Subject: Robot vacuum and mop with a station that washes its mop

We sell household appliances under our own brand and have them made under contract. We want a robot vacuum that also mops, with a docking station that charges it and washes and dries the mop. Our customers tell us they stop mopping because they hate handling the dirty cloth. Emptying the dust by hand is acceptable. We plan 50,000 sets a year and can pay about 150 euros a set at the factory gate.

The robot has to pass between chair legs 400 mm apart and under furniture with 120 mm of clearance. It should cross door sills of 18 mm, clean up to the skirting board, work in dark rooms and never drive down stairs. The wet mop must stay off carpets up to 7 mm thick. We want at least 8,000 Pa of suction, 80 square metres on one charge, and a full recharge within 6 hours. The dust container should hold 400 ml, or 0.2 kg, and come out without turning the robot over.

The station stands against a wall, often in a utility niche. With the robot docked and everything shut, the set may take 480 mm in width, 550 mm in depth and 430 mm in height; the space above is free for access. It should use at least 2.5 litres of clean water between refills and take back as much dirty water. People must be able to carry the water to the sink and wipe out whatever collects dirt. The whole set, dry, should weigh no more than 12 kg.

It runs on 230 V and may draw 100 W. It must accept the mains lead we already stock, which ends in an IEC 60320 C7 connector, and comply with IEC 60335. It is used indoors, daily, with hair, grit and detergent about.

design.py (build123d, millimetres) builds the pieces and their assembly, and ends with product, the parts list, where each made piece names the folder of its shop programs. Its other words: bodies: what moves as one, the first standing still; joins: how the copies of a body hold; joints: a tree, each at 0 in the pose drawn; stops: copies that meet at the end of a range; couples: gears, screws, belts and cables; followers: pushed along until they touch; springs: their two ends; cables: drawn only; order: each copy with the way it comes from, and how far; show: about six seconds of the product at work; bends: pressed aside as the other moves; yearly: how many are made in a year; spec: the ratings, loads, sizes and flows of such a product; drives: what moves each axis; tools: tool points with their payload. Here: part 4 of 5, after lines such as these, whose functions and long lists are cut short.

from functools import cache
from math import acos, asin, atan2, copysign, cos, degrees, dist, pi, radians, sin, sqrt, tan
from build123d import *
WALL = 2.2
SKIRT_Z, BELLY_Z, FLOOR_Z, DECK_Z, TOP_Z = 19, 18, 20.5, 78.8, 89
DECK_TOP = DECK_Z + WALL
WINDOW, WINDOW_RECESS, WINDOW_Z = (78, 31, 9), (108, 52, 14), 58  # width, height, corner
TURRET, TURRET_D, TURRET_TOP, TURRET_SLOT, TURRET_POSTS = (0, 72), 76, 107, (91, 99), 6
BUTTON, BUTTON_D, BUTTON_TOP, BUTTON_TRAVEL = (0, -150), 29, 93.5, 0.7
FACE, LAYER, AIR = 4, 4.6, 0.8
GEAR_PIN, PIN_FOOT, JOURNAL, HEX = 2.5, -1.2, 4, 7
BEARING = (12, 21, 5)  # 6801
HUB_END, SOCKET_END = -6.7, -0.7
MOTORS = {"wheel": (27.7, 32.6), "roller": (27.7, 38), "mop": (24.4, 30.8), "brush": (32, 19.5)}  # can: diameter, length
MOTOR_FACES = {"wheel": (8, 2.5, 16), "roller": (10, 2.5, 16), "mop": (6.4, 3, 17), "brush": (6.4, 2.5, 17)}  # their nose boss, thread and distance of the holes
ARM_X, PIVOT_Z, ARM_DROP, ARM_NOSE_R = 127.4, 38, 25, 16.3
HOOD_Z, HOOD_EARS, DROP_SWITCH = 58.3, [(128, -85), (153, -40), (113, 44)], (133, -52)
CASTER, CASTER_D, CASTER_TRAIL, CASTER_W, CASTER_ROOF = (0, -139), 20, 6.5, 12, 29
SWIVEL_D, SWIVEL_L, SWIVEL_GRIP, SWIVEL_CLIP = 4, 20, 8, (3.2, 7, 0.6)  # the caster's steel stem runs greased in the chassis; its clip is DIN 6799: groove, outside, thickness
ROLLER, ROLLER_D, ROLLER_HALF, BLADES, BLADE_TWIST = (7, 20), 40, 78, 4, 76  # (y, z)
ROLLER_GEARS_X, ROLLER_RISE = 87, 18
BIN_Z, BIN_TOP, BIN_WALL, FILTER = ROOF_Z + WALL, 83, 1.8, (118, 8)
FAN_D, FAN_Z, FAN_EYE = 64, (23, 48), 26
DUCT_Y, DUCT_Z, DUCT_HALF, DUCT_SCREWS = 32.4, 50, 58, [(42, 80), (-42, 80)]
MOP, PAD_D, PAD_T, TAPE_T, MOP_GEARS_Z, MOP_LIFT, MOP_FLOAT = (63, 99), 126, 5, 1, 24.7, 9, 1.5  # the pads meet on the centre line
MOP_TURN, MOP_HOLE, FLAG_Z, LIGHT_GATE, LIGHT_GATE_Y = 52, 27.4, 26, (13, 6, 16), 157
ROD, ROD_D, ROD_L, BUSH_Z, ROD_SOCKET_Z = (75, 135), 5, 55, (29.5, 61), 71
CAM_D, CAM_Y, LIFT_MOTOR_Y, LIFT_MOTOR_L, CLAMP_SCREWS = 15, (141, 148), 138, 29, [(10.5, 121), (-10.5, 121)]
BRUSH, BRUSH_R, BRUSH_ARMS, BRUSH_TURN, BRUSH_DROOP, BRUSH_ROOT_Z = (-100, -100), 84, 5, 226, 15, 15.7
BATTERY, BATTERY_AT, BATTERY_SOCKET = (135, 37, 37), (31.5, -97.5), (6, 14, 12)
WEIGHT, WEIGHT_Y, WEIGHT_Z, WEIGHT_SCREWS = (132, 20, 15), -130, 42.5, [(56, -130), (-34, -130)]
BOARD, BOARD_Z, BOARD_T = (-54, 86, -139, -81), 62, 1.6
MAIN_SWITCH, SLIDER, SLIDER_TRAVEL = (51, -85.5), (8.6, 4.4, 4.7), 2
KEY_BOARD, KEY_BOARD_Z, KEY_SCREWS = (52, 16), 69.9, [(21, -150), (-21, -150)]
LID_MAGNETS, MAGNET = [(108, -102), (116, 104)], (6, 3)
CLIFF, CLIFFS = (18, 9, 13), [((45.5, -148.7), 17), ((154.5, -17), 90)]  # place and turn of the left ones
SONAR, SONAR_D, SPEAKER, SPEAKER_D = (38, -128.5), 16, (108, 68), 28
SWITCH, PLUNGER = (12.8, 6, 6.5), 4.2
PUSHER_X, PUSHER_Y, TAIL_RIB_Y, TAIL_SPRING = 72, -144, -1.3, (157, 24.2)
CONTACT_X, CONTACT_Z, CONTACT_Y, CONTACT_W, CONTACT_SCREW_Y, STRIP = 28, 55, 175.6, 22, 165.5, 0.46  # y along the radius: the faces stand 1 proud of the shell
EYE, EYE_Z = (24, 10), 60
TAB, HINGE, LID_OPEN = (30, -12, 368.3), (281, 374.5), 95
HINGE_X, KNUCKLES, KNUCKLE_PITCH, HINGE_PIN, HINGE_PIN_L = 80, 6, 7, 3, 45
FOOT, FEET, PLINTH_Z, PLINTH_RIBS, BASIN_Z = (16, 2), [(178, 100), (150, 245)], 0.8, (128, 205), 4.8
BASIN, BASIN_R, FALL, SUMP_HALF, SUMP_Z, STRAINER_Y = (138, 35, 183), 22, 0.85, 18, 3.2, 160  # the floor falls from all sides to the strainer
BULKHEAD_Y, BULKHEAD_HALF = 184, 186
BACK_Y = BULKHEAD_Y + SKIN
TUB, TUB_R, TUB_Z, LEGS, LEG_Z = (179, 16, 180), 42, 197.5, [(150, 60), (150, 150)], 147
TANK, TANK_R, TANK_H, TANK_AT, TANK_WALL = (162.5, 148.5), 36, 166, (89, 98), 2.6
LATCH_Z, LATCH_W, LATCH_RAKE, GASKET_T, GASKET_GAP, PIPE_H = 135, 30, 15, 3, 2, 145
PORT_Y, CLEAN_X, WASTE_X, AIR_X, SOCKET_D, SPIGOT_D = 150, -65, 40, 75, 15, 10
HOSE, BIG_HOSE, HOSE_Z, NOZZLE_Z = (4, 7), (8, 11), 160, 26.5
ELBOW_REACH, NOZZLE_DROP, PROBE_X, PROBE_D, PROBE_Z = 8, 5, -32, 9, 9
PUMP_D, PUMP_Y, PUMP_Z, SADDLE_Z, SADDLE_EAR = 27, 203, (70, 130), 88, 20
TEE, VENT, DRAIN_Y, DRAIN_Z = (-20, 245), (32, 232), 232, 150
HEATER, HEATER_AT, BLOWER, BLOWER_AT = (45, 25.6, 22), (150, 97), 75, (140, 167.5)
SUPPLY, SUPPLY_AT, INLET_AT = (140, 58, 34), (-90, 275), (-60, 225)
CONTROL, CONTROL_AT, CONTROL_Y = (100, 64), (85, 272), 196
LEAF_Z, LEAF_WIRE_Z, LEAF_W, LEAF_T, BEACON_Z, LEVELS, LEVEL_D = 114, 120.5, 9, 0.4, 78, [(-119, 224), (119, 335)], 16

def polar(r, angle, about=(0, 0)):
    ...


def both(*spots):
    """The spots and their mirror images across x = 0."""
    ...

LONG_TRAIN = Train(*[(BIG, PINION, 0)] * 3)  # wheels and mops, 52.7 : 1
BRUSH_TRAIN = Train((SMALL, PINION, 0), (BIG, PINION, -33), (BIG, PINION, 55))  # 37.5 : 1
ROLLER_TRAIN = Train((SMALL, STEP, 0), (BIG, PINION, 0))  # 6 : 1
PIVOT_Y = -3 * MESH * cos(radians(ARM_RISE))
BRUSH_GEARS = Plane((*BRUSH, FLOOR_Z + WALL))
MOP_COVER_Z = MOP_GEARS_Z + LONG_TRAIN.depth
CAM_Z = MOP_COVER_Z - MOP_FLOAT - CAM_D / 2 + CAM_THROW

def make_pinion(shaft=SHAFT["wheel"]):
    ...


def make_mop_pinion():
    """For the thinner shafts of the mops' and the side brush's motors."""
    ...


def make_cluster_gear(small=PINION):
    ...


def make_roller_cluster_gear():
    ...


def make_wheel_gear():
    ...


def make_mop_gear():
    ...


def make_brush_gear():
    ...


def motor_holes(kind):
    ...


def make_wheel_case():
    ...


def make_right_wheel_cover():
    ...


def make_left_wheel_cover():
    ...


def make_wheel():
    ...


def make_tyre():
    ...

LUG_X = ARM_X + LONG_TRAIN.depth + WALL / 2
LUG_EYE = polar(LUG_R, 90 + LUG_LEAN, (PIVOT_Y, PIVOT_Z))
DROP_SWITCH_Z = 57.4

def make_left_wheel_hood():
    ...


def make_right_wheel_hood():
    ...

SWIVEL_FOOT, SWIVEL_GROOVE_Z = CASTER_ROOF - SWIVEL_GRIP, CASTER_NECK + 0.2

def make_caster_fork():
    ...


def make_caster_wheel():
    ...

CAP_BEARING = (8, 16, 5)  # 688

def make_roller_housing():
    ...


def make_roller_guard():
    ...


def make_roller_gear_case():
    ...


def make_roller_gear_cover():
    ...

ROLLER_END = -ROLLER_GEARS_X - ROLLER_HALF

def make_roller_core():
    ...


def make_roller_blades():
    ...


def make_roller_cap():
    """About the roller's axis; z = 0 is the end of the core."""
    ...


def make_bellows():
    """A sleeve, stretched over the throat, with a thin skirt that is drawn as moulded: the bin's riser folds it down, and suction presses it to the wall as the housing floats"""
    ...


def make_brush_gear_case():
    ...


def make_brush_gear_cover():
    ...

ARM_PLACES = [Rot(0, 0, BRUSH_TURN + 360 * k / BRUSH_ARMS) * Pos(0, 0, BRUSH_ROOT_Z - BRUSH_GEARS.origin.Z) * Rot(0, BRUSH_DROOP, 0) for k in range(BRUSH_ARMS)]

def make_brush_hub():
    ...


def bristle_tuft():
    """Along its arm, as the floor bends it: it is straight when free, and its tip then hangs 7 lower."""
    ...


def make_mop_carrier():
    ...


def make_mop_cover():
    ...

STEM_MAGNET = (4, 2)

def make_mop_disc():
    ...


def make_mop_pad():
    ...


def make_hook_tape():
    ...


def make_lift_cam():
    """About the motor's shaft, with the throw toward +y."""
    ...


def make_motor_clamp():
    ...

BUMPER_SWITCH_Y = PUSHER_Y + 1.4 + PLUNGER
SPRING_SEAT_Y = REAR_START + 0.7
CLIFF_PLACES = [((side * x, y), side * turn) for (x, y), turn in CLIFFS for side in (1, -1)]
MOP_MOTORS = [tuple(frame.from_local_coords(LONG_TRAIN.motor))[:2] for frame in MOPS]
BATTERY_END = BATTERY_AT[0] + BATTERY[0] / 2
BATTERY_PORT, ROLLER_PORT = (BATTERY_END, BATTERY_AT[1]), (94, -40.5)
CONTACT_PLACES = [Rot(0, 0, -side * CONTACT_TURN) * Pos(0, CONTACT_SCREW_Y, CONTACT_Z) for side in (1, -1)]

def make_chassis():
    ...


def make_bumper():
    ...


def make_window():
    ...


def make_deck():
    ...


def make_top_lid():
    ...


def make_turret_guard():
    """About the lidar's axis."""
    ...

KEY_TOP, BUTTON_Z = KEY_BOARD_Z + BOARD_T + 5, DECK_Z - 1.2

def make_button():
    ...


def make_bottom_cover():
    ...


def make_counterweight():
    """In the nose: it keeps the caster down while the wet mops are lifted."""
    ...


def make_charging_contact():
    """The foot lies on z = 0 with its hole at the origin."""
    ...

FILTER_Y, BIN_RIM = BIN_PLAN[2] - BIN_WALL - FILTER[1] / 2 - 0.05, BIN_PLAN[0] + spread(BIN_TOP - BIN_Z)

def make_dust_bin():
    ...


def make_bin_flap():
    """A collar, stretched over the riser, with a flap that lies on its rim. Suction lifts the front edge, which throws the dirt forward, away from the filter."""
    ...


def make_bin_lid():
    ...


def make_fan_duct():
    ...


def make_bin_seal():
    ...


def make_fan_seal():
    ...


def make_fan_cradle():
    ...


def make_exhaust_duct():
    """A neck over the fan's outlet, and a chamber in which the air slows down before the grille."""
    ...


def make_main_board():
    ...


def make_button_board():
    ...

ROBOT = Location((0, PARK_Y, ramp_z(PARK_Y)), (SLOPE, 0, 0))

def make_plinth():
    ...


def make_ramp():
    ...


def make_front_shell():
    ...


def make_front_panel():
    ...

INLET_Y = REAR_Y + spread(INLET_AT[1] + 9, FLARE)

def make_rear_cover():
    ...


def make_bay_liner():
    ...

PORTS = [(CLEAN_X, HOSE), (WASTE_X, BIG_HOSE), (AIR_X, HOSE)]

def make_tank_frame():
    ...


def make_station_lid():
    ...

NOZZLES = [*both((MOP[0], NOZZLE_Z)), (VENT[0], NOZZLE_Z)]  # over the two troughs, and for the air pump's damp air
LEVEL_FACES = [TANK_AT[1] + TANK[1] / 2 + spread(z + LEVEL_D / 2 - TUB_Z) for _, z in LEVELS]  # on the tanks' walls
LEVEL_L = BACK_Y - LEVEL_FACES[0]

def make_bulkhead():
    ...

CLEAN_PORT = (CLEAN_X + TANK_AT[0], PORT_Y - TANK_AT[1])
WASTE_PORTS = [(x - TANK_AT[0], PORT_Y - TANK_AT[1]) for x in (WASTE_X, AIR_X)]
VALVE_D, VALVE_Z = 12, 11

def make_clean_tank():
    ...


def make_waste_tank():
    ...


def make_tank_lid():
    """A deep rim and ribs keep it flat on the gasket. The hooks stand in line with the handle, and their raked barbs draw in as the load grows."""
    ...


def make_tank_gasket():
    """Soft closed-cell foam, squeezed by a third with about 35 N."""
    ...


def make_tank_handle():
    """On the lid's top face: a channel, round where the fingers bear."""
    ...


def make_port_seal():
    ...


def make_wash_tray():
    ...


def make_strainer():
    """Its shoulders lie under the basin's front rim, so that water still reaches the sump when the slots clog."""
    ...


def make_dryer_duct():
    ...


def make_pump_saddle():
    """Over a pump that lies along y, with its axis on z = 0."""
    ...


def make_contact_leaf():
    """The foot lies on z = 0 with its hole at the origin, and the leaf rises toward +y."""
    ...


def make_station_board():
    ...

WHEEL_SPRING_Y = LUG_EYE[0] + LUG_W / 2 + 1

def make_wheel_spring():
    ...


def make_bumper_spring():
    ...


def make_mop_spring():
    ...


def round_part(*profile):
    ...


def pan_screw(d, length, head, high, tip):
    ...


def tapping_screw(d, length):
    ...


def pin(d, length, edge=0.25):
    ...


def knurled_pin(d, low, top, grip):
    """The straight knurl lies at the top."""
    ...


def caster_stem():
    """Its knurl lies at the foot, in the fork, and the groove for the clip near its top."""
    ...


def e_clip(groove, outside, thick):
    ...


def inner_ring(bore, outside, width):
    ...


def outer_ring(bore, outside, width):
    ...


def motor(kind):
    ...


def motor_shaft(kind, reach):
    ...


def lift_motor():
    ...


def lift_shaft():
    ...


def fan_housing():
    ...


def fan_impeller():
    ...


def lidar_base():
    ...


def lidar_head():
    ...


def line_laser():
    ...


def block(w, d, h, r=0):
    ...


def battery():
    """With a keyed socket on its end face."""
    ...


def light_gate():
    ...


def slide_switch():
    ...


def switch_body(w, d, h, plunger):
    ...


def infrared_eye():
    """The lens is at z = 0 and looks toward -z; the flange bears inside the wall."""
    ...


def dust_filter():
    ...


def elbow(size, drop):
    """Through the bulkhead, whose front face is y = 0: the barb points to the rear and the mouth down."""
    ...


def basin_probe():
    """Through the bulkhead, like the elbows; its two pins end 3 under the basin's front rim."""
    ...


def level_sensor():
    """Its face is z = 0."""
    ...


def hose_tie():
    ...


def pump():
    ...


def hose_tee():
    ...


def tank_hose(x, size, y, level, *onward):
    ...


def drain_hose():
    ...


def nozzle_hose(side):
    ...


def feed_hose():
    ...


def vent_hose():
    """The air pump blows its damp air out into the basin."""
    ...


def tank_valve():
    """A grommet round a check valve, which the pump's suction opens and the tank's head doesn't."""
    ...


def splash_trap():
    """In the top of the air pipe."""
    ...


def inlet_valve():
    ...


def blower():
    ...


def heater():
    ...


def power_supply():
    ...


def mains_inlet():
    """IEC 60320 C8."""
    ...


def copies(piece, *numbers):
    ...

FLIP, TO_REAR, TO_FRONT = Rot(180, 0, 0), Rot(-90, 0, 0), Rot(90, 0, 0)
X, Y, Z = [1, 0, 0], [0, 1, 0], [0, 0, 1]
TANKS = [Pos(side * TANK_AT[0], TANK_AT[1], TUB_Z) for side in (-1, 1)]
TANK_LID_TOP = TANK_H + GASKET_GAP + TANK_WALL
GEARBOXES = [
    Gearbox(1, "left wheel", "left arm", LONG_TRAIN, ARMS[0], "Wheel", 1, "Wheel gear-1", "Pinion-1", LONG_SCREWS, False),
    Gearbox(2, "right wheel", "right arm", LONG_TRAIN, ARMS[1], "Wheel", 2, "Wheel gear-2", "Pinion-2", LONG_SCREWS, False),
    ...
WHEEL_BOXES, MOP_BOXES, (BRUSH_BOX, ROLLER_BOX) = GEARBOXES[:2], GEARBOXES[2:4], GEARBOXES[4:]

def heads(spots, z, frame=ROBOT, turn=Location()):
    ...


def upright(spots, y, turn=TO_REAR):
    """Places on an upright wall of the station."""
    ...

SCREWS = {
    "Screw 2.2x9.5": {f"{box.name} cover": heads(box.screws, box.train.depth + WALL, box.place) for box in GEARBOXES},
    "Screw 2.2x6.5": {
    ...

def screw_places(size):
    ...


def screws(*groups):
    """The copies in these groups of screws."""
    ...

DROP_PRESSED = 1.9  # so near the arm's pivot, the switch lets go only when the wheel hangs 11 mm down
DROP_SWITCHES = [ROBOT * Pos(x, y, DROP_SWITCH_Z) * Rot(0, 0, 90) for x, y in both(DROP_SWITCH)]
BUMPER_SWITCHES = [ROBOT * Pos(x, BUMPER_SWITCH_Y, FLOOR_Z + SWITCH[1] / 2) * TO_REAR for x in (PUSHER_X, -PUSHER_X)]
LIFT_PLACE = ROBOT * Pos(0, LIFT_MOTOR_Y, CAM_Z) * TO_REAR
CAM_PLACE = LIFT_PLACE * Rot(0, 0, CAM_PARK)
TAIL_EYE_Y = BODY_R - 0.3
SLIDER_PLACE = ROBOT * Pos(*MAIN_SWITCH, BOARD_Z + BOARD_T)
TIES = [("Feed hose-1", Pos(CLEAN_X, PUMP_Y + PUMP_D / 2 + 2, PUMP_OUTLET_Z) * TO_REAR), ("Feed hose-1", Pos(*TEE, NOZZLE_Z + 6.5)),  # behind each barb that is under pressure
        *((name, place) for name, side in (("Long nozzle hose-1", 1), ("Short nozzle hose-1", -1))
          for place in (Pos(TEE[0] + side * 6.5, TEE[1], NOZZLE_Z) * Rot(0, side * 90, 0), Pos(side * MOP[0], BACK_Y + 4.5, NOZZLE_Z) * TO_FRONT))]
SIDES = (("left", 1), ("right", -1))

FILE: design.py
# ---------------------------------------------------------------- wiring
SOCKETS = {  # on the main board: series, pins, place, turn. On each board, plugs that fit each other's sockets have the same pin-out
    "left wheel": ("PH", 6, (82, -90), 90), "roller": ("PH", 2, (82, -101.5), 90), "left drop": ("ZH", 2, (82, -109), 90), "left cliff": ("PH", 3, (82, -117.5), 90),
    "fan": ("XH", 6, (74, -92), 90), "lidar": ("PH", 4, (74, -107.5), 90), "left mop": ("PH", 2, (74, -117), 90), "speaker": ("PicoBlade", 2, (67, -121.5), 90),
    "right wheel": ("PH", 6, (-50, -90), 90), "right drop": ("ZH", 2, (-50, -101.5), 90), "right cliff": ("PH", 3, (-50, -110), 90), "side brush": ("PH", 2, (-50, -118.5), 90), "right bumper": ("ZH", 2, (-50, -126), 90),
    "mop lift": ("PH", 6, (-42, -90), 90), "right mop": ("PH", 2, (-42, -101.5), 90), "dock": ("PH", 4, (-42, -111), 90), "charge": ("XH", 2, (-42, -121.5), 90), "lift sensor": ("PH", 3, (-23, -85), 0),
    "battery": ("VH side", 3, (68.5, -131.6), 90), "left bumper": ("ZH", 2, (56, -134.5), 0), "left front cliff": ("PH", 3, (47.5, -134.5), 0), "carpet": ("PH", 3, (38, -134.5), 0),
    "button": ("ZH", 3, (28, -134.5), 0), "laser": ("PH", 4, (-23, -134.5), 0), "right front cliff": ("PH", 3, (-34, -134.5), 0)}
KEY_PADS, PIN_PITCH = (14, -145), {"PicoBlade": 1.25, "ZH": 1.5, "PH": 2, "XH": 2.5}
STATION_SOCKETS = {
    "supply": ("VH", 2, (-43, 0), 90), "clean level": ("PH", 3, (-45, 15), 90), "waste level": ("PH", 3, (32, -27), 0), "water pump": ("PH", 2, (-35, 27), 0), "beacon": ("PH", 4, (-25, 27), 0),
    "contacts": ("EH", 2, (-14, 27), 0), "air pump": ("PH", 2, (5, 27), 0), "basin": ("ZH", 2, (13.5, 27), 0), "blower": ("PH", 2, (22, 27), 0), "heater": ("XH", 2, (33, 27), 0)}
FINE, LEAD, POWER, HEAVY, MAINS, BEND = 0.9, 1.2, 1.3, 2, 3, 3.55  # thickness of AWG 28 wires for the small plugs, of AWG 24 wires and ribbons, of thin-walled AWG 22, AWG 18 and twin 0.75 mm2; radius of a bend, in thicknesses
LOW_RUN, HIGH_RUN, LANES = 75.9, 78, (87.1, 90.2, 92.8, 95.4, 97.6)  # heights at which the leads run, a bend above the mated PH and XH plugs; the lanes beside the bin
DROP_Y = 212  # the station's leads pass the shelf here


def cable(d, corners, frame, body, moving=None, aside=Vector(), finish="black rubber"):
    """Straight runs with rounded corners, or a wire that keeps beside them. Where the far end is on a moving body, the last bend hangs free."""
    corners, aside = [(frame * Pos(*corner)).position for corner in corners], (frame * Pos(aside)).position - frame.position
    ways = [(b - a).normalized() for a, b in zip(corners, corners[1:])]
    through = [(corners[0] + aside, ways[0])]
    for corner, a, b in zip(corners[1:], ways, ways[1:]):
        half, r, mitre = radians(a.get_angle(b)) / 2, BEND * d, aside.dot(b) / (1 + a.dot(b))
        corner, aside = corner + aside - a * mitre, aside - (a + b) * mitre
        through += [(corner - a * r * tan(half), a), (corner + (b - a).normalized() * r * (1 / cos(half) - 1), (a + b).normalized()), (corner + b * r * tan(half), b)]
    end = corners[-1] + aside
    if moving:
        through[-3:] = [(corner - a * (end - corner).length, a)]
    return {"d": d, "finish": finish, "through": [*([body, list(point), list(heading)] for point, heading in through), [moving or body, list(end), list(ways[-1])]]}


def lead(d, pins, row, corners, frame, body, moving=None):
    """One wire, or a sensor's ribbon of three; from the other sockets, the red and the black wire that carry the current, side by side."""
    if pins in (1, 3):
        return [cable(d, corners, frame, body, moving)]
    return [cable(d, corners, frame, body, moving, Vector(row) * side * (d + 0.05) / 2, f"{colour} rubber") for side, colour in ((-1, "red"), (1, "black"))]


def lead_start(socket, pin=0):
    """Where a lead leaves its socket: so far along the row, or between the two pins that carry the current (the first two; the fan's second and third)."""
    series, pins, at, turn = SOCKETS[socket]
    return polar(pin if pin or pins == 3 else PIN_PITCH[series] * (1 + (socket == "fan") - pins / 2), turn, at)


def robot_lead(socket, z, *corners, d=LEAD, moving=None, pin=0):
    """Up from a socket of the main board, or from one of its pins; corners without a height stay at z."""
    (_, pins, _, turn), start = SOCKETS[socket], lead_start(socket, pin)
    return lead(d, 1 if pin else pins, polar(1, turn), [(*start, BOARD_Z + BOARD_T), (*start, z), *((*corner, z)[:3] for corner in corners)], ROBOT, "robot", moving)


def station_lead(socket, y, *corners, d=LEAD, pin=0):
    _, pins, (u, v), turn = STATION_SOCKETS[socket]
    x, z = CONTROL_AT[0] + u + pin, CONTROL_AT[1] - v
    return lead(d, 1 if pin else pins, Z if turn else X, [(x, CONTROL_Y + BOARD_T, z), (x, y, z), *corners], Location(), "station")


def lower_lead(socket, z, *corners, d=LEAD, pin=0):
    """From the station board down through the shelf to z, and on from there."""
    return station_lead(socket, DROP_Y, (CONTROL_AT[0] + STATION_SOCKETS[socket][2][0] + pin, DROP_Y, z), *corners, d=d, pin=pin)


def down_to(spot, z):
    return spot, (*spot, z)


def out_to(socket, x, pin=0):
    """Straight across the board from a socket."""
    return x, lead_start(socket, pin)[1]


def side_leads(side, k):
    """What both sides of the robot have."""
    mirrored = lambda *corners: [(k * x, *rest) for x, *rest in corners]
    row = lambda what: lead_start(f"{side} {what}")[1]
    encoder_x, (front, _), (flank, _) = ARM_X - WALL - MOTORS["wheel"][1] - 1.3, *CLIFFS
    mop_motor, mop_lane = (abs(MOP_MOTORS[0][0]), MOP_MOTORS[0][1]), LANES[1 + (k > 0)]
    return [robot_lead(f"{side} wheel", LOW_RUN, *mirrored((encoder_x, row("wheel")), *down_to((encoder_x, PIVOT_Y), PIVOT_Z + MOTORS["wheel"][0] / 2 - 1)), moving=f"{side} arm"),
            robot_lead(f"{side} drop", LOW_RUN, *mirrored((101, row("drop")), (110, -92), (110, -72), *down_to(DROP_SWITCH, DROP_SWITCH_Z + SWITCH[2])), d=FINE),
            robot_lead(f"{side} cliff", LOW_RUN, *mirrored((102, row("cliff")), (113, -96), (114, -80), (148, -58), *down_to(flank, FLOOR_Z + CLIFF[2]))),
            robot_lead(f"{side} front cliff", LOW_RUN, *mirrored(*down_to(front, FLOOR_Z + CLIFF[2]))),
            robot_lead(f"{side} mop", HIGH_RUN, *mirrored((mop_lane, row("mop")), (mop_lane, 98), (*polar(36, -45, mop_motor), 66), (*polar(MOTORS["mop"][0] / 2, -45, mop_motor), 66)), moving="mop carrier")]


ROLLER_MOTOR_END = ROLLER_GEARS_X - WALL - MOTORS["roller"][1]
BRUSH_MOTOR = tuple(BRUSH_GEARS.from_local_coords(BRUSH_TRAIN.motor))[:2]
SWITCH_TOP, UNDER_WEIGHT = (BUMPER_SWITCH_Y + SWITCH[2] / 2, FLOOR_Z + SWITCH[1]), WEIGHT_Z - 4.5
(PLUG_X, PLUG_Y), LIFT_PLUG_Y, PACK_PLUG_X = SOCKETS["battery"][2], LIFT_MOTOR_Y - LIFT_MOTOR_L + 2, BATTERY_END + BATTERY_SOCKET[0] / 2
BATTERY_LOOP = [(PLUG_X - 5, PLUG_Y), (87.3, PLUG_Y), (87.3, -76), (PACK_PLUG_X + 3, -76), (PACK_PLUG_X, BATTERY_AT[1])]  # slack, so that the pack comes out as far as its plug
BUTTON_LOOP = [(SOCKETS["button"][2][0], -92), (KEY_PADS[0], -92), KEY_PADS]  # slack, so that the lead is plugged in with the deck 100 up
MAINS_LOOP = [(INLET_AT[0], INLET_Y - 20), (INLET_AT[0], 250), (-150, 250), (-150, 214), (INLET_AT[0], 214)]  # slack for taking off the rear cover
TAGS = [tuple((place * Pos(-7, 0)).position)[:2] for place in CONTACT_PLACES]  # where the wires are soldered to the charging contacts
(CLEAN_LEVEL, CLEAN_PLUG_Y), (WASTE_LEVEL, WASTE_PLUG_Y) = ((spot, y + LEVEL_L + 5) for spot, y in zip(LEVELS, LEVEL_FACES))
LEADS = [
    *side_leads(*SIDES[0]), *side_leads(*SIDES[1]),
    lead(HEAVY, 2, Y, [*((*corner, BOARD_Z + 6.5) for corner in BATTERY_LOOP), (*BATTERY_LOOP[-1], BELLY_Z + 2 + BATTERY_SOCKET[2])], ROBOT, "robot"),
    robot_lead("roller", LOW_RUN, out_to("roller", ROLLER_PORT[0]), *down_to(ROLLER_PORT, 44.8), (35, ROLLER_PORT[1], 44.8), (35, -23, 37), (ROLLER_MOTOR_END, -23, 37), moving="roller housing"),
    robot_lead("side brush", LOW_RUN, *down_to(polar(24, -105, BRUSH_MOTOR), 54), (*polar(MOTORS["brush"][0] / 2, -105, BRUSH_MOTOR), 54)),
    robot_lead("fan", HIGH_RUN, out_to("fan", LANES[0]), *down_to((LANES[0], 56), 38), (*polar(FAN_D / 2, -30, TURRET), 38), d=POWER),
    robot_lead("lidar", HIGH_RUN, out_to("lidar", LANES[1]), (LANES[1], TURRET[1]), (TURRET[0] + 63, TURRET[1])),
    robot_lead("speaker", HIGH_RUN, out_to("speaker", LANES[3]), (LANES[3], 50), *down_to(SPEAKER, FLOOR_Z + 5), d=FINE),
    robot_lead("mop lift", HIGH_RUN, out_to("mop lift", -LANES[0]), (-LANES[0], 80), (-40, 104, 58), (0, LIFT_PLUG_Y, 58), (0, LIFT_PLUG_Y, CAM_Z + 5)),
    robot_lead("lift sensor", LOW_RUN, (-36, -80.5), (-LANES[0], -80.5), (-LANES[0], 80), (-42, 108, 55), (4.3, 120, 55), (4.3, LIGHT_GATE_Y, 55), (4.3, LIGHT_GATE_Y, FLOOR_Z + LIGHT_GATE[2])),
    robot_lead("dock", HIGH_RUN, out_to("dock", -LANES[2]), (-LANES[2], 114), (-40, 123.5), (-6, 123.5), *down_to((-6, 150), EYE_Z), (-6, TAIL_EYE_Y - 9.8, EYE_Z)),
    robot_lead("charge", HIGH_RUN, out_to("charge", -LANES[3], 1.25), (-LANES[3], 116), (-40, 126.3), (-10.5, 126.3), (-10.5, 150, 68), (-10.5, 161.5, 68), (*TAGS[0], 68), (*TAGS[0], CONTACT_Z + STRIP), d=POWER, pin=1.25),
    robot_lead("charge", HIGH_RUN, out_to("charge", -LANES[4], -1.25), (-LANES[4], 118), (-55, 128), (-43, 146), *down_to(TAGS[1], CONTACT_Z + STRIP), d=POWER, pin=-1.25),
    robot_lead("left bumper", LOW_RUN, *down_to((56, -145), UNDER_WEIGHT), (PUSHER_X, SWITCH_TOP[0], UNDER_WEIGHT), (PUSHER_X, *SWITCH_TOP), d=FINE),
    robot_lead("right bumper", LOW_RUN, (-PUSHER_X, SWITCH_TOP[0]), (-PUSHER_X, *SWITCH_TOP), d=FINE),
    robot_lead("carpet", LOW_RUN, *down_to((SONAR[0], -143.5), UNDER_WEIGHT), (*SONAR, UNDER_WEIGHT), (*SONAR, FLOOR_Z + 12)),
    robot_lead("laser", LOW_RUN, *down_to((-31, -149), WINDOW_Z), (-19, -149, WINDOW_Z)),
    [cable(FINE, [(*lead_start("button"), BOARD_Z + BOARD_T), *((*corner, LOW_RUN) for corner in (lead_start("button"), *BUTTON_LOOP)), (*KEY_PADS, KEY_BOARD_Z + BOARD_T)], ROBOT, "robot", aside=Vector(k * PIN_PITCH["ZH"], 0)) for k in (-1, 0, 1)],
    lead(MAINS, 1, X, [(x, y, INLET_AT[1]) for x, y in MAINS_LOOP] + [(*MAINS_LOOP[-1], SUPPLY_AT[1] - SUPPLY[1] / 2)], Location(), "station"),
    station_lead("supply", 222, (10, 214, CONTROL_AT[1]), (SUPPLY_AT[0] + SUPPLY[0] / 2, 214, CONTROL_AT[1]), d=HEAVY),
    station_lead("clean level", 210, (20, 204, CLEAN_LEVEL[1]), (CLEAN_LEVEL[0], 204, CLEAN_LEVEL[1]), (CLEAN_LEVEL[0], CLEAN_PLUG_Y, CLEAN_LEVEL[1])),
    station_lead("waste level", 210, (WASTE_LEVEL[0], 210, WASTE_LEVEL[1]), (WASTE_LEVEL[0], WASTE_PLUG_Y, WASTE_LEVEL[1])),
    lower_lead("beacon", 188, (0, DROP_Y, 172), (0, DROP_Y, BEACON_Z), (0, BULKHEAD_Y + 9, BEACON_Z)),
    lower_lead("basin", 200, (80, 238, 192), (PROBE_X, 224, 130), (PROBE_X, 224, NOZZLE_Z), (PROBE_X, BACK_Y + 3, NOZZLE_Z), d=FINE),
    *(lower_lead(name, 196, (x + 18, 233, 150), (x + 18, 233, PUMP_Z[0] + 5), (x, 233, PUMP_Z[0] + 5), (x, PUMP_Y + PUMP_D / 2, PUMP_Z[0] + 5)) for name, x in (("water pump", CLEAN_X), ("air pump", AIR_X))),
    *(lower_lead("contacts", 179 - 3 * k, (k * CONTACT_X, 200, 169 + k), (k * CONTACT_X, 200, LEAF_WIRE_Z), (k * CONTACT_X, BULKHEAD_Y, LEAF_WIRE_Z), d=POWER, pin=k * 1.25) for k in (1, -1)),
    lower_lead("blower", 200, (polar(BLOWER / 2 - 1.5, 140, BLOWER_AT)[0], DROP_Y, polar(BLOWER / 2 - 1.5, 140, BLOWER_AT)[1])),
    lower_lead("heater", 204, (118, 224, 198), (185, 222, 180), (185, 222, HEATER_AT[1]), (185, 200, HEATER_AT[1]), (HEATER_AT[0] + HEATER[0] / 2, 200, HEATER_AT[1]))]
CABLES = [wire for wires in LEADS for wire in wires]


if __name__ == "__main__":
    pinion, cluster, wheel_gear, mop_gear, brush_gear = make_pinion(), make_cluster_gear(), make_wheel_gear(), make_mop_gear(), make_brush_gear()
    wheel_case, wheel, tyre, mop_disc, mop_pad, tuft = make_wheel_case(), make_wheel(), make_tyre(), make_mop_disc(), make_mop_pad(), bristle_tuft()
    tank_lid, gasket, handle, port_seal, saddle = make_tank_lid(), make_tank_gasket(), make_tank_handle(), make_port_seal(), make_pump_saddle()
    screw = {size: tapping_screw(*map(float, size.split()[1].split("x"))) for size in SCREWS if size.startswith("Screw")}

    motor_screw, magnet, stem_magnet = pan_screw(2.5, 5, 5, 2.1, 0.4), pin(*MAGNET, 0.2), pin(*STEM_MAGNET, 0.2)
    switch, plunger, eye = switch_body(*SWITCH, 2.4), pin(2.4, PLUNGER + 1.9), infrared_eye()
    long_reach, short_reach = LONG_TRAIN.depth + WALL - 0.4, LAYER + WALL + 0.4
    assembly = Compound(children=[
        Location() * make_plinth(),  # Plinth-1
        Location() * make_ramp(),  # Ramp-1
        Location() * make_front_shell(),  # Front shell-1
        Location() * make_front_panel(),  # Front panel-1
        Location() * make_rear_cover(),  # Rear cover-1
        Location() * make_bay_liner(),  # Bay liner-1
        Location() * make_bulkhead(),  # Bulkhead-1
        Location() * make_tank_frame(),  # Tank frame-1
        Location() * make_station_lid(),  # Station lid-1
        *[Pos(side * HINGE_X, *HINGE) * Rot(0, side * 90, 0) * knurled_pin(HINGE_PIN, -HINGE_PIN_L / 2, HINGE_PIN_L / 2, 2.7) for side in (1, -1)],  # Hinge pin
        *[Pos(*foot, FOOT[1]) * round_part((0, 0), (0, -FOOT[1]), (FOOT[0] / 2 - 1.3, -FOOT[1]), (FOOT[0] / 2, 0)) for foot in both(*FEET)],  # Foot
        Location() * make_wash_tray(),  # Wash tray-1
        Location() * make_strainer(),  # Strainer-1
        TANKS[0] * make_clean_tank(),  # Clean tank-1
        TANKS[1] * make_waste_tank(),  # Waste tank-1
        *[place * tank_lid for place in TANKS],  # Tank lid
        *[place * Pos(0, 0, TANK_H + (GASKET_GAP - GASKET_T) / 2) * gasket for place in TANKS],  # Tank gasket
        *[place * Pos(0, 0, TANK_LID_TOP) * handle for place in TANKS],  # Tank handle
        TANKS[0] * Pos(*CLEAN_PORT, VALVE_Z) * tank_valve(),  # Tank valve-1
        TANKS[1] * Pos(*WASTE_PORTS[1], PIPE_H) * splash_trap(),  # Splash trap-1
        TANKS[1] * Pos(*WASTE_PORTS[0], PIPE_H) * inlet_valve(),  # Inlet valve-1
        *[Pos(x, PORT_Y, TUB_Z) * port_seal for x, _ in PORTS],  # Port seal
        Pos(CLEAN_X, PUMP_Y, 0) * pump(),  # Water pump-1
        Pos(AIR_X, PUMP_Y, 0) * pump(),  # Air pump-1
        *[place * saddle for place in upright([(CLEAN_X, SADDLE_Z), (AIR_X, SADDLE_Z)], PUMP_Y)],  # Pump saddle
        *[Pos(x - CLEAN_X, 0, 0) * tank_hose(CLEAN_X, HOSE, PUMP_Y, HOSE_Z, (CLEAN_X, PUMP_Y, PUMP_Z[1] + 0.5)) for x in (CLEAN_X, AIR_X)],  # Pump hose
        Location() * drain_hose(),  # Drain hose-1
        Location() * feed_hose(),  # Feed hose-1
        Location() * vent_hose(),  # Vent hose-1
        Location() * nozzle_hose(1),  # Long nozzle hose-1
        Location() * nozzle_hose(-1),  # Short nozzle hose-1
        Pos(*TEE, NOZZLE_Z) * hose_tee(),  # Hose tee-1
        *[place * hose_tie() for _, place in TIES],  # Hose tie
        *[Pos(x, BULKHEAD_Y, z) * elbow(HOSE, NOZZLE_DROP) for x, z in NOZZLES],  # Nozzle
        Pos(0, BULKHEAD_Y, NOZZLE_Z) * elbow(BIG_HOSE, NOZZLE_Z - SUMP_Z - 1.5),  # Drain pickup-1
        Pos(PROBE_X, BULKHEAD_Y, NOZZLE_Z) * basin_probe(),  # Basin probe-1
        Location() * make_dryer_duct(),  # Dryer duct-1
        Location() * blower(),  # Blower-1
        Pos(HEATER_AT[0], BACK_Y + 0.1 + HEATER[1] / 2, HEATER_AT[1]) * heater(),  # Heater-1
        Location() * power_supply(),  # Power supply-1
        Location() * mains_inlet(),  # Mains inlet-1
        upright([CONTROL_AT], CONTROL_Y)[0] * make_station_board(),  # Station board-1
        *[place * Rot(0, 0, 180) * make_contact_leaf() for place in upright(both((CONTACT_X, LEAF_Z)), BULKHEAD_Y, TO_FRONT)],  # Contact leaf
        upright([(0, BEACON_Z)], BULKHEAD_Y)[0] * eye,  # Beacon-1
        *[Pos(x, y, z) * TO_REAR * level_sensor() for (x, z), y in zip(LEVELS, LEVEL_FACES)],  # Level sensor
        ROBOT * make_chassis(),  # Chassis-1
        ROBOT * make_bumper(),  # Bumper-1
        ROBOT * make_window(),  # Window-1
        ROBOT * make_deck(),  # Deck-1
        ROBOT * make_top_lid(),  # Top lid-1
        ROBOT * Pos(*TURRET) * make_turret_guard(),  # Turret guard-1
        ROBOT * Pos(*BUTTON) * make_button(),  # Button-1
        ROBOT * make_bottom_cover(),  # Bottom cover-1
        ROBOT * Pos(0, 0, WEIGHT_Z) * make_counterweight(),  # Counterweight-1
        *[place * magnet for z in (DECK_TOP - MAGNET[1], DECK_TOP) for place in heads(both(*LID_MAGNETS), z)],  # Magnet
        *[box.place * Pos(0, 0, SOCKET_END) * magnet for box in MOP_BOXES],  # Magnet
        *[box.gear(0) * wheel_gear for box in WHEEL_BOXES],  # Wheel gear
        *[box.gear(0) * mop_gear for box in MOP_BOXES],  # Mop gear
        *[box.gear(0) * brush_gear for box in (BRUSH_BOX, ROLLER_BOX)],  # Brush gear
        *[box.gear(k) * cluster for box in GEARBOXES[:5] for k in (1, 2)],  # Cluster gear
        ROLLER_BOX.gear(1) * make_roller_cluster_gear(),  # Roller cluster gear-1
        *[box.gear(len(box.gears) - 1) * pinion for box in (*WHEEL_BOXES, ROLLER_BOX)],  # Pinion
        *[box.gear(len(box.gears) - 1) * make_mop_pinion() for box in (*MOP_BOXES, BRUSH_BOX)],  # Mop pinion
        *[place * pin(GEAR_PIN, LONG_TRAIN.pin) for box in GEARBOXES[:5] for place in heads(box.train.pins, PIN_FOOT, box.place)],  # Gear pin
        heads(ROLLER_TRAIN.pins, PIN_FOOT, ROLLER_BOX.place)[0] * pin(GEAR_PIN, ROLLER_TRAIN.pin),  # Short gear pin-1
        *[box.place * Pos(0, 0, -BEARING[2]) * outer_ring(*BEARING) for box in GEARBOXES],  # Output bearing
        *[box.place * Pos(0, 0, -BEARING[2]) * inner_ring(*BEARING) for box in GEARBOXES],  # Output bearing inner ring
        *[box.motor_place * motor("wheel") for box in WHEEL_BOXES],  # Wheel motor
        *[box.motor_place * motor_shaft("wheel", long_reach) for box in WHEEL_BOXES],  # Wheel motor shaft
        *[box.motor_place * motor("mop") for box in MOP_BOXES],  # Mop motor
        *[box.motor_place * motor_shaft("mop", short_reach) for box in MOP_BOXES],  # Mop motor shaft
        BRUSH_BOX.motor_place * motor("brush"),  # Brush motor-1
        BRUSH_BOX.motor_place * motor_shaft("brush", short_reach),  # Brush motor shaft-1
        ROLLER_BOX.motor_place * motor("roller"),  # Roller motor-1
        ROLLER_BOX.motor_place * motor_shaft("roller", long_reach - LAYER),  # Roller motor shaft-1
        *[box.place * wheel_case for box in WHEEL_BOXES],  # Wheel case
        WHEEL_BOXES[0].place * make_left_wheel_cover(),  # Left wheel cover-1
        WHEEL_BOXES[1].place * make_right_wheel_cover(),  # Right wheel cover-1
        *[box.place * wheel for box in WHEEL_BOXES],  # Wheel
        *[box.place * tyre for box in WHEEL_BOXES],  # Tyre
        ROBOT * make_left_wheel_hood(),  # Left wheel hood-1
        ROBOT * make_right_wheel_hood(),  # Right wheel hood-1
        *[ROBOT * Pos(x, WHEEL_SPRING_Y, LUG_EYE[1]) * TO_REAR * make_wheel_spring() for x in (LUG_X, -LUG_X)],  # Wheel spring
        *[place * switch for place in DROP_SWITCHES + BUMPER_SWITCHES],  # Microswitch
        *[place * Pos(0, 0, DROP_PRESSED * (k < 2) - PLUNGER) * plunger for k, place in enumerate(DROP_SWITCHES + BUMPER_SWITCHES)],  # Microswitch plunger
        *[ROBOT * Pos(x, SPRING_SEAT_Y, z) * TO_FRONT * make_bumper_spring() for x, z in both(TAIL_SPRING)],  # Bumper spring
        ROBOT * Pos(*CASTER) * make_caster_fork(),  # Caster fork-1
        ROBOT * Pos(0, CASTER[1] + CASTER_TRAIL, CASTER_D / 2) * Rot(0, 90, 0) * make_caster_wheel(),  # Caster wheel-1
        ROBOT * Pos(0, CASTER[1] + CASTER_TRAIL, CASTER_D / 2) * Rot(0, 90, 0) * knurled_pin(3, -9, 9, 2.5),  # Caster axle-1
        ROBOT * Pos(*CASTER) * caster_stem(),  # Caster stem-1
        ROBOT * Pos(*CASTER, SWIVEL_GROOVE_Z) * e_clip(*SWIVEL_CLIP),  # Caster clip-1
        ROBOT * make_roller_housing(),  # Roller housing-1
        ROBOT * make_roller_guard(),  # Roller guard-1
        ROBOT * make_bellows(),  # Bellows-1
        ROLLER_BOX.place * make_roller_gear_case(),  # Roller gear case-1
        ROLLER_BOX.place * make_roller_gear_cover(),  # Roller gear cover-1
        ROLLER_BOX.place * make_roller_core(),  # Roller core-1
        ROLLER_BOX.place * make_roller_blades(),  # Roller blades-1
        ROBOT * Pos(-ROLLER_HALF, *ROLLER) * Rot(0, 90, 0) * make_roller_cap(),  # Roller cap-1
        ROLLER_BOX.place * Pos(0, 0, ROLLER_END) * outer_ring(*CAP_BEARING),  # Roller bearing-1
        ROLLER_BOX.place * Pos(0, 0, ROLLER_END) * inner_ring(*CAP_BEARING),  # Roller bearing inner ring-1
        BRUSH_BOX.place * make_brush_gear_case(),  # Brush gear case-1
        BRUSH_BOX.place * make_brush_gear_cover(),  # Brush gear cover-1
        BRUSH_BOX.place * make_brush_hub(),  # Brush hub-1
        *[BRUSH_BOX.place * place * tuft for place in ARM_PLACES],  # Bristle tuft
        ROBOT * make_mop_carrier(),  # Mop carrier-1
        ROBOT * make_mop_cover(),  # Mop cover-1
        *[box.place * mop_disc for box in MOP_BOXES],  # Mop disc
        *[place * mop_pad for place in heads(both(MOP), 0)],  # Mop pad
        *[place * make_hook_tape() for place in heads(both(MOP), PAD_T - TAPE_T)],  # Hook tape
        *[box.place * Pos(0, 0, SOCKET_END - STEM_MAGNET[1]) * stem_magnet for box in MOP_BOXES],  # Stem magnet
        *[place * pin(ROD_D, ROD_L) for place in heads(both(ROD), FLOOR_Z - 0.5)],  # Guide rod
        *[place * make_mop_spring() for place in heads(both(ROD), MOP_COVER_Z)],  # Mop spring
        LIFT_PLACE * lift_motor(),  # Lift motor-1
        CAM_PLACE * lift_shaft(),  # Lift motor shaft-1
        CAM_PLACE * Pos(0, 0, CAM_Y[0] - LIFT_MOTOR_Y) * make_lift_cam(),  # Lift cam-1
        ROBOT * make_motor_clamp(),  # Motor clamp-1
        ROBOT * Pos(0, LIGHT_GATE_Y, FLOOR_Z) * light_gate(),  # Lift sensor-1
        ROBOT * make_dust_bin(),  # Dust bin-1
        ROBOT * make_bin_lid(),  # Bin lid-1
        ROBOT * make_bin_flap(),  # Bin flap-1
        ROBOT * Pos(0, FILTER_Y, BIN_Z + BIN_WALL) * dust_filter(),  # Filter-1
        ROBOT * Pos(0, DUCT_Y, 0) * TO_FRONT * make_bin_seal(),  # Bin seal-1
        ROBOT * make_fan_duct(),  # Fan duct-1
        ROBOT * Pos(*TURRET, FAN_Z[1]) * make_fan_seal(),  # Fan seal-1
        ROBOT * fan_housing(),  # Fan-1
        ROBOT * Pos(*TURRET) * fan_impeller(),  # Fan impeller-1
        ROBOT * make_fan_cradle(),  # Fan cradle-1
        ROBOT * make_exhaust_duct(),  # Exhaust duct-1
        ROBOT * Pos(*BATTERY_AT, BELLY_Z) * battery(),  # Battery-1
        ROBOT * Pos(0, 0, BOARD_Z) * make_main_board(),  # Main board-1
        SLIDER_PLACE * slide_switch(),  # Main switch-1
        SLIDER_PLACE * Pos(SLIDER_TRAVEL / 2, 0, 1.6) * block(2, 2, DECK_Z - BOARD_Z - BOARD_T - 1.6),  # Main switch knob-1
        ROBOT * Pos(0, 0, KEY_BOARD_Z) * make_button_board(),  # Button board-1
        ROBOT * Pos(*BUTTON, KEY_TOP - 1.5) * FLIP * switch_body(6, 6, 3.5, 3.5),  # Tact switch-1
        ROBOT * Pos(*BUTTON, KEY_TOP - 3.4) * pin(3.5, 3.4),  # Tact switch stem-1
        ROBOT * lidar_base(),  # Lidar-1
        ROBOT * Pos(*TURRET) * lidar_head(),  # Lidar head-1
        ROBOT * line_laser(),  # Line laser-1
        ROBOT * Pos(*SONAR, FLOOR_Z) * pin(SONAR_D, 12),  # Carpet sensor-1
        *[ROBOT * Location((*spot, FLOOR_Z), turn) * block(*CLIFF) for spot, turn in CLIFF_PLACES],  # Cliff sensor
        ROBOT * Pos(*SPEAKER, FLOOR_Z) * round_part((0, 2), (SPEAKER_D / 2 - 1.5, 1), (SPEAKER_D / 2 - 1.5, 0), (SPEAKER_D / 2, 0), (SPEAKER_D / 2, 3.2), (8, 5), (0, 5)),  # Speaker-1
        ROBOT * Pos(0, TAIL_EYE_Y - 0.8, EYE_Z) * TO_FRONT * eye,  # Dock receiver-1
        *[ROBOT * place * make_charging_contact() for place in CONTACT_PLACES],  # Charging contact
        *[place * screw["Screw 2.2x6.5"] for place in screw_places("Screw 2.2x6.5")],  # Screw 2.2x6.5
        *[place * screw["Screw 2.2x9.5"] for place in screw_places("Screw 2.2x9.5")],  # Screw 2.2x9.5
        *[place * screw["Screw 2.2x19"] for place in screw_places("Screw 2.2x19")],  # Screw 2.2x19
        *[place * screw["Screw 2.9x6.5"] for place in screw_places("Screw 2.9x6.5")],  # Screw 2.9x6.5
        *[place * screw["Screw 2.9x9.5"] for place in screw_places("Screw 2.9x9.5")],  # Screw 2.9x9.5
        *[place * screw["Screw 2.9x16"] for place in screw_places("Screw 2.9x16")],  # Screw 2.9x16
        *[place * screw["Screw 2.9x22"] for place in screw_places("Screw 2.9x22")],  # Screw 2.9x22
        *[place * screw["Screw 3.5x13"] for place in screw_places("Screw 3.5x13")],  # Screw 3.5x13
        *[place * motor_screw for place in screw_places("Motor screw")],  # Motor screw
        *[place * pan_screw(3, 5, 5.6, 2.4, 0.5) for place in screw_places("Mop motor screw")],  # Mop motor screw
    ])


# ---------------------------------------------------------------- the product
WHITE, GREY, SILVER, DARK, BLACK, IVORY = (f"{colour} plastic" for colour in ("#f4f4f4", "#c9c9c9", "#a2a2a2", "#38383a", "#151515", "#ece6d2"))
POM = "acetal (POM)"
MADE = {
    ("ABS", WHITE): ["Front shell", "Station lid", "Tank frame", "Chassis", "Top lid", "Bottom cover", "Mop disc", "Tank lid", "Tank handle"],
    ("ABS", GREY): ["Plinth", "Bay liner", "Wash tray", "Strainer", "Roller guard", "Roller housing", "Pump saddle"], ("ABS", "#dcdcdc plastic"): ["Ramp"],
    ("ABS", SILVER): ["Front panel", "Waste tank"], ("ABS V0", GREY): ["Bulkhead"], ("ABS V0", WHITE): ["Rear cover"], ("PC-ABS", WHITE): ["Bumper", "Turret guard", "Button"], ("PC", BLACK): ["Window"],
    ("ABS", DARK): ["Deck", "Wheel", "Left wheel hood", "Right wheel hood", "Roller core", "Fan duct", "Exhaust duct", "Motor clamp"],
    ("PC-ABS", DARK): ["Wheel case", "Left wheel cover", "Right wheel cover", "Roller gear case", "Roller gear cover", "Brush gear case", "Brush gear cover", "Mop carrier", "Mop cover"],
    (POM, IVORY): ["Cluster gear", "Roller cluster gear", "Lift cam", "Roller cap"], (POM, BLACK): ["Caster wheel"],
    ("PA6", IVORY): ["Pinion", "Mop pinion", "Wheel gear", "Mop gear", "Brush gear"], ("PA6", BLACK): ["Caster fork", "Brush hub"],
    ("PC", "clear"): ["Dust bin", "Bin lid"], ("ABS", "#dfe8ee plastic"): ["Clean tank"], ("PBT-GF30 V0", BLACK): ["Dryer duct"],
    ("TPU", "black rubber"): ["Tyre"], ("silicone", "#d8452c rubber"): ["Roller blades"], ("silicone", "grey rubber"): ["Bellows", "Bin flap", "Port seal"], ("rubber EPDM", "black rubber"): ["Fan cradle"],
    ("foam", "dark grey foam"): ["Bin seal", "Fan seal", "Tank gasket"], ("fabric", "light grey fabric"): ["Mop pad", "Hook tape"], ("phosphor bronze", "nickel"): ["Charging contact", "Contact leaf"],
    ("stainless steel 304", "stainless steel"): ["Wheel spring", "Bumper spring", "Mop spring"], ("mild steel S235", "zinc steel"): ["Counterweight"], ("FR4", "green plastic"): ["Main board", "Button board", "Station board"]}
MOTOR_THREADS = {kind: [{"male": False, "d": d, "pitch": {2.5: 0.45, 3: 0.5}[d], "from": [x, y, 0], "to": [x, y, -4.5]} for x, y in motor_holes(kind)] for kind, (_, d, _) in MOTOR_FACES.items()}


def bought(name, grams, finish=BLACK, material="ABS", **more):
    return {"bought": name, "grams": grams, "finish": finish, "material": material, **more}


def unit(fixed, moving, name, grams, finishes=("zinc steel", "steel"), material="mild steel S235", **more):
    """A bought unit that moves, as its two parts."""
    return {fixed: bought(name, grams[0], finishes[0], material, **more), moving: bought(name, grams[1], finishes[1], material)}


def tubing(size):
    return {"bought": f"silicone hose {size[0]} x {size[1]}", "material": "silicone", "finish": "#e6ecef rubber", "tube": size[1]}


PIECES = {
    **{name: {"folder": name.lower().replace(" ", "_"), "material": material, "finish": finish} for (material, finish), names in MADE.items() for name in names},
    **{size: {"bought": f"TAPPING {size.split()[1]}"} for size in SCREWS if size.startswith("Screw")},
    "Motor screw": {"bought": "ISO7045 M2.5x5"}, "Mop motor screw": {"bought": "ISO7045 M3x5"},  # with a locking patch
    "Gear pin": {"bought": "ISO2338 2.5x18"}, "Short gear pin": {"bought": "ISO2338 2.5x14"},
    "Hinge pin": bought("knurled pin 3 x 45", 2.5, "stainless steel", "stainless steel 304"), "Caster axle": bought("knurled pin 3 x 18", 1, "stainless steel", "stainless steel 304"),
    "Guide rod": {"bought": "ISO2338 5x55"}, "Magnet": {"bought": "MAGNET 6x3"}, "Stem magnet": {"bought": "MAGNET 4x2"}, "Foot": {"bought": "FOOT 16x2"},
    "Caster stem": bought("knurled pin 4 x 20 with a groove for DIN 6799", 2, "stainless steel", "stainless steel 304"), "Caster clip": {"bought": "DIN6799 3.2"},
    "Output bearing": {"bought": "BEARING 6801"}, "Output bearing inner ring": {"bought": "BEARING 6801"}, "Roller bearing": {"bought": "BEARING 688"}, "Roller bearing inner ring": {"bought": "BEARING 688"},  # all with rubber seals (2RS)
    **unit("Wheel motor", "Wheel motor shaft", "DC motor RS-365 14.4 V 6 W, 5200 rpm, with knurled shaft and magnetic encoder", (60, 2), threads=MOTOR_THREADS["wheel"]),
    **unit("Mop motor", "Mop motor shaft", "DC motor RK-370 14.4 V 8 W, 11000 rpm, with knurled shaft", (50.6, 0.9), threads=MOTOR_THREADS["mop"]),
    **unit("Brush motor", "Brush motor shaft", "DC motor RF-500 14.4 V 2 W, 8500 rpm, with knurled shaft", (44.4, 0.6), threads=MOTOR_THREADS["brush"]),
    **unit("Roller motor", "Roller motor shaft", "DC motor RS-385 14.4 V 15 W, 9000 rpm, with knurled shaft", (73, 2), threads=MOTOR_THREADS["roller"]),
    **unit("Lift motor", "Lift motor shaft", "gear motor N20 12 V 1 W, 298:1, with hall encoder", (10, 1)),
    **unit("Fan", "Fan impeller", "brushless motor 14.4 V 55 W with suction fan, 10000 Pa, and driver", (150, 35), (BLACK, GREY), "PA6-GF30"),
    **unit("Lidar", "Lidar head", "time-of-flight lidar 5 V 1.2 W, 6 Hz, with its motor", (95, 48), (BLACK, BLACK), "ABS"),
    **unit("Microswitch", "Microswitch plunger", "microswitch 30 V 0.1 A, sprung plunger", (0.9, 0.1), (BLACK, WHITE), "PA6"),
    **unit("Tact switch", "Tact switch stem", "tact switch 6 x 6 x 5, sprung, 0.7 of travel", (0.25, 0.05), (BLACK, BLACK), "PA6"),
    **unit("Main switch", "Main switch knob", "slide switch 30 V 0.1 A, with detent and long knob, 2 of travel", (0.6, 0.1), (BLACK, "#c0281e plastic"), "PA6"),
    "Battery": bought("lithium-ion pack 14.4 V 5200 mAh, 8 cells 18650, with protection board, thermistor and keyed three-pole socket", 410, "#2f6fd0 plastic"),
    "Line laser": bought("line laser and camera module 5 V 1 W", 16), "Carpet sensor": bought("ultrasonic carpet sensor 5 V 0.1 W, open collector", 4), "Cliff sensor": bought("infrared cliff sensor 5 V 0.1 W, open collector", 2.5),
    "Lift sensor": bought("slotted light gate 5 V 0.1 W, open collector", 1), "Basin probe": bought("water sensor with two stainless electrodes, 3.3 V", 3),
    "Dock receiver": bought("infrared receiver and emitter module 5 V 0.1 W, open collector", 3), "Beacon": bought("infrared beacon and receiver module 3.3 V 0.2 W", 3), "Speaker": bought("speaker 8 ohm 1 W", 7),
    "Filter": bought("pleated filter cartridge E11 with mesh pre-filter and foam rim, 118 x 32 x 8", 11, WHITE, "PP"), "Bristle tuft": bought("tuft of nylon bristles 0.2, folded round a staple", 0.4, BLACK, "PA6", flexible=True),
    "Water pump": bought("diaphragm water pump 24 V 5 W", 70), "Air pump": bought("diaphragm vacuum pump 24 V 6 W, 15 kPa at most", 70), "Blower": bought("radial fan 24 V 4 W, 75 x 25", 75),
    "Heater": bought("PTC air heater 24 V 40 W in an insulating frame, with 70 C thermostat and thermal fuse", 45, "aluminium", "aluminium 6063-T6"),
    "Power supply": bought("enclosed power supply 230 V to 24 V 100 W, class II, with fuse", 380, BLACK, "PC V0"), "Mains inlet": bought("mains inlet IEC 60320 C8 250 V 2.5 A", 7, BLACK, "PBT-GF30 V0"),
    "Level sensor": bought("capacitive level sensor 3.3 V 0.02 W", 3), "Hose tee": bought("barbed tee for 4 mm hose", 1, WHITE, "PP"), "Hose tie": bought("cable tie 2.5 x 100", 0.2, WHITE, "PA6"),
    "Nozzle": bought("flanged elbow with a barb for 4 mm hose", 1, GREY), "Drain pickup": bought("flanged elbow with a barb for 8 mm hose", 3, GREY), "Inlet valve": bought("duckbill check valve for a 12 bore, opens at 0.005 bar", 1.5, "grey rubber", "silicone"),
    "Tank valve": bought("check valve in a grommet for a 12 hole, opens at 0.07 bar", 1, "grey rubber", "silicone"), "Splash trap": bought("vent plug with hydrophobic membrane, for a 12 bore", 2, "grey rubber", "silicone"),
    "Pump hose": tubing(HOSE), "Feed hose": tubing(HOSE), "Vent hose": tubing(HOSE), "Long nozzle hose": tubing(HOSE), "Short nozzle hose": tubing(HOSE), "Drain hose": tubing(BIG_HOSE)}
PIECES["Contact leaf"]["flexible"] = True

RIDERS = {  # what turns with each gearbox's output gear
    "left wheel": ["Wheel-1", "Tyre-1", *screws("left wheel")], "right wheel": ["Wheel-2", "Tyre-2", *screws("right wheel")],
    "left mop": ["Mop disc-1", "Hook tape-1", "Mop pad-1", "Stem magnet-1", "Magnet-9"], "right mop": ["Mop disc-2", "Hook tape-2", "Mop pad-2", "Stem magnet-2", "Magnet-10"],
    "side brush": ["Brush hub-1", *copies("Bristle tuft", *range(1, BRUSH_ARMS + 1)), *screws("side brush")], "roller": ["Roller core-1", "Roller blades-1", "Roller bearing-1"]}
CASES = ["Wheel case-1", "Wheel case-2", "Mop carrier-1", "Mop carrier-1", "Brush gear case-1", "Roller gear case-1"]
PLUNGERS = ["left drop switch", "right drop switch", "left bumper switch", "right bumper switch"]
BODIES = {
    "station": ["Plinth-1"], "station lid": ["Station lid-1"],
    "robot": [*(f"{name}-1" for name in ("Chassis", "Deck", "Top lid", "Turret guard", "Bottom cover", "Left wheel hood", "Right wheel hood", "Brush gear case", "Brush gear cover", "Lift motor", "Motor clamp", "Dust bin", "Bin lid",
                                        "Filter", "Bin seal", "Fan duct", "Fan seal", "Fan", "Fan cradle", "Exhaust duct", "Battery", "Main board", "Button board", "Tact switch", "Lidar", "Line laser", "Carpet sensor", "Speaker", "Dock receiver",
                                        "Counterweight", "Bin flap", "Lift sensor", "Main switch")),
              *copies("Magnet", *range(1, 9)), *copies("Microswitch", 1, 2, 3, 4), *copies("Cliff sensor", 1, 2, 3, 4),
              *(name for piece in ("Guide rod", "Charging contact", "Wheel spring", "Bumper spring", "Mop spring") for name in copies(piece, 1, 2)),
              *screws("laser", "button board", "lidar", "turret", "hoods", "brush drive", "main board", "fan duct", "exhaust", "lift motor", "contacts", "bottom cover", "deck", "counterweight")],
    "left arm": ["Wheel case-1", "Left wheel cover-1"], "right arm": ["Wheel case-2", "Right wheel cover-1"], "mop carrier": ["Mop carrier-1", "Mop cover-1"],
    "roller housing": ["Roller housing-1", "Roller guard-1", "Bellows-1", "Roller gear case-1", "Roller gear cover-1", "Roller cap-1", "Roller bearing inner ring-1", *screws("roller gearbox")],
    "bumper": ["Bumper-1", "Window-1"], "button": ["Button-1", "Tact switch stem-1"], "mop lift": ["Lift cam-1", "Lift motor shaft-1"], "fan": ["Fan impeller-1"], "lidar": ["Lidar head-1"],
    "caster": ["Caster fork-1", "Caster axle-1", "Caster stem-1", "Caster clip-1"], "caster wheel": ["Caster wheel-1"], "main switch": ["Main switch knob-1"],
    **{name: copies("Microswitch plunger", k + 1) for k, name in enumerate(PLUNGERS)}}
for box in GEARBOXES:
    BODIES[box.body] += [box.motor, box.outer, *box.pins, *screws(f"{box.name} cover", f"{box.name} motor")]
    BODIES.update({joint: [gear] for joint, gear in zip(box.joints, box.gears)})
    BODIES[box.name] += [box.inner, *RIDERS[box.name]]
    BODIES[box.joints[-1]].append(box.shaft)

JOINS = [
    # Crush ribs grip the bearings' outer rings. The inner rings, the guide rods and the drop switches are only pushed on or in, and the piece that follows keeps them there
    *([a, b, "press"] for box, case in zip(GEARBOXES, CASES) for a, b in ((box.outer, case), (box.inner, box.gears[0]), (box.gears[-1], box.shaft))),
    *([f"{a}-{k}", f"{b}-{k}", how] for k in (1, 2) for a, b, how in (("Tyre", "Wheel", "press"), ("Stem magnet", "Mop disc", "glue"), ("Hook tape", "Mop disc", "glue"), ("Tank gasket", "Tank lid", "press"))),
    *([f"Mop pad-{k}", f"Hook tape-{k}", "glue"] for k in (1, 2)),  # the pad's loops cling to the hooks, and it peels off for washing
    *([f"Magnet-{k + 8}", f"Mop gear-{k}", "glue"] for k in (1, 2)), *([f"Magnet-{k + 8}", f"Stem magnet-{k}", "magnet"] for k in (1, 2)),
    *(join for k in (1, 2, 3, 4) for join in ([f"Magnet-{k}", "Deck-1", "glue"], [f"Magnet-{k + 4}", "Top lid-1", "glue"], [f"Magnet-{k}", f"Magnet-{k + 4}", "magnet"], [f"Foot-{k}", "Plinth-1", "glue"])),
    *([name, "Chassis-1", "snap"] for name in (*copies("Cliff sensor", 1, 2, 3, 4), *copies("Microswitch", 3, 4))), *([name, "Chassis-1", "press"] for name in copies("Guide rod", 1, 2)),
    *([name, "Chassis-1", "glue"] for name in ("Carpet sensor-1", "Speaker-1", "Dock receiver-1", "Lift sensor-1")),
    *([name, "Bulkhead-1", "glue"] for name in ("Beacon-1", *copies("Level sensor", 1, 2), *copies("Nozzle", 1, 2, 3), "Drain pickup-1", "Basin probe-1")),
    ["Microswitch-1", "Left wheel hood-1", "press"], ["Microswitch-2", "Right wheel hood-1", "press"], ["Caster axle-1", "Caster fork-1", "press"], ["Lift cam-1", "Lift motor shaft-1", "press"],

    ["Caster stem-1", "Caster fork-1", "press"], ["Caster clip-1", "Caster stem-1", "snap"],
    ["Roller blades-1", "Roller core-1", "press"], ["Roller bearing-1", "Roller core-1", "press"], ["Roller bearing inner ring-1", "Roller cap-1", "press"], ["Bellows-1", "Roller housing-1", "press"],
    ["Roller guard-1", "Roller housing-1", "snap"], *([name, "Brush hub-1", "press"] for name in copies("Bristle tuft", *range(1, BRUSH_ARMS + 1))),
    ["Window-1", "Bumper-1", "glue"], ["Bin seal-1", "Fan duct-1", "glue"], ["Fan seal-1", "Fan-1", "glue"], ["Bin lid-1", "Dust bin-1", "snap"], ["Dust bin-1", "Chassis-1", "rests"], ["Tact switch-1", "Button board-1", "solder"],
    ["Bin flap-1", "Dust bin-1", "press"], ["Main switch-1", "Main board-1", "solder"],
    ["Ramp-1", "Plinth-1", "snap"], ["Front panel-1", "Front shell-1", "glue"], ["Wash tray-1", "Plinth-1", "rests"], ["Strainer-1", "Plinth-1", "rests"],
    *([name, "Tank frame-1", "press"] for name in (*copies("Hinge pin", 1, 2), *copies("Port seal", 1, 2, 3), *copies("Pump hose", 1, 2), "Drain hose-1")),
    *([f"{name}-1", f"Nozzle-{k}", "press"] for k, name in enumerate(("Long nozzle hose", "Short nozzle hose", "Vent hose"), 1)), ["Drain hose-1", "Drain pickup-1", "press"], ["Inlet valve-1", "Waste tank-1", "press"],
    *([f"Hose tie-{k}", name, "tie"] for k, (name, _) in enumerate(TIES, 1)),
    *([name, "Hose tee-1", "press"] for name in ("Feed hose-1", "Long nozzle hose-1", "Short nozzle hose-1")),
    ["Pump hose-1", "Water pump-1", "press"], ["Feed hose-1", "Water pump-1", "press"], ["Pump hose-2", "Air pump-1", "press"], ["Vent hose-1", "Air pump-1", "press"], ["Tank valve-1", "Clean tank-1", "press"], ["Splash trap-1", "Waste tank-1", "press"],
    *(join for k, name in enumerate(("Clean tank-1", "Waste tank-1"), 1) for join in ([name, "Tank frame-1", "rests"], [f"Tank lid-{k}", name, "snap"]))]
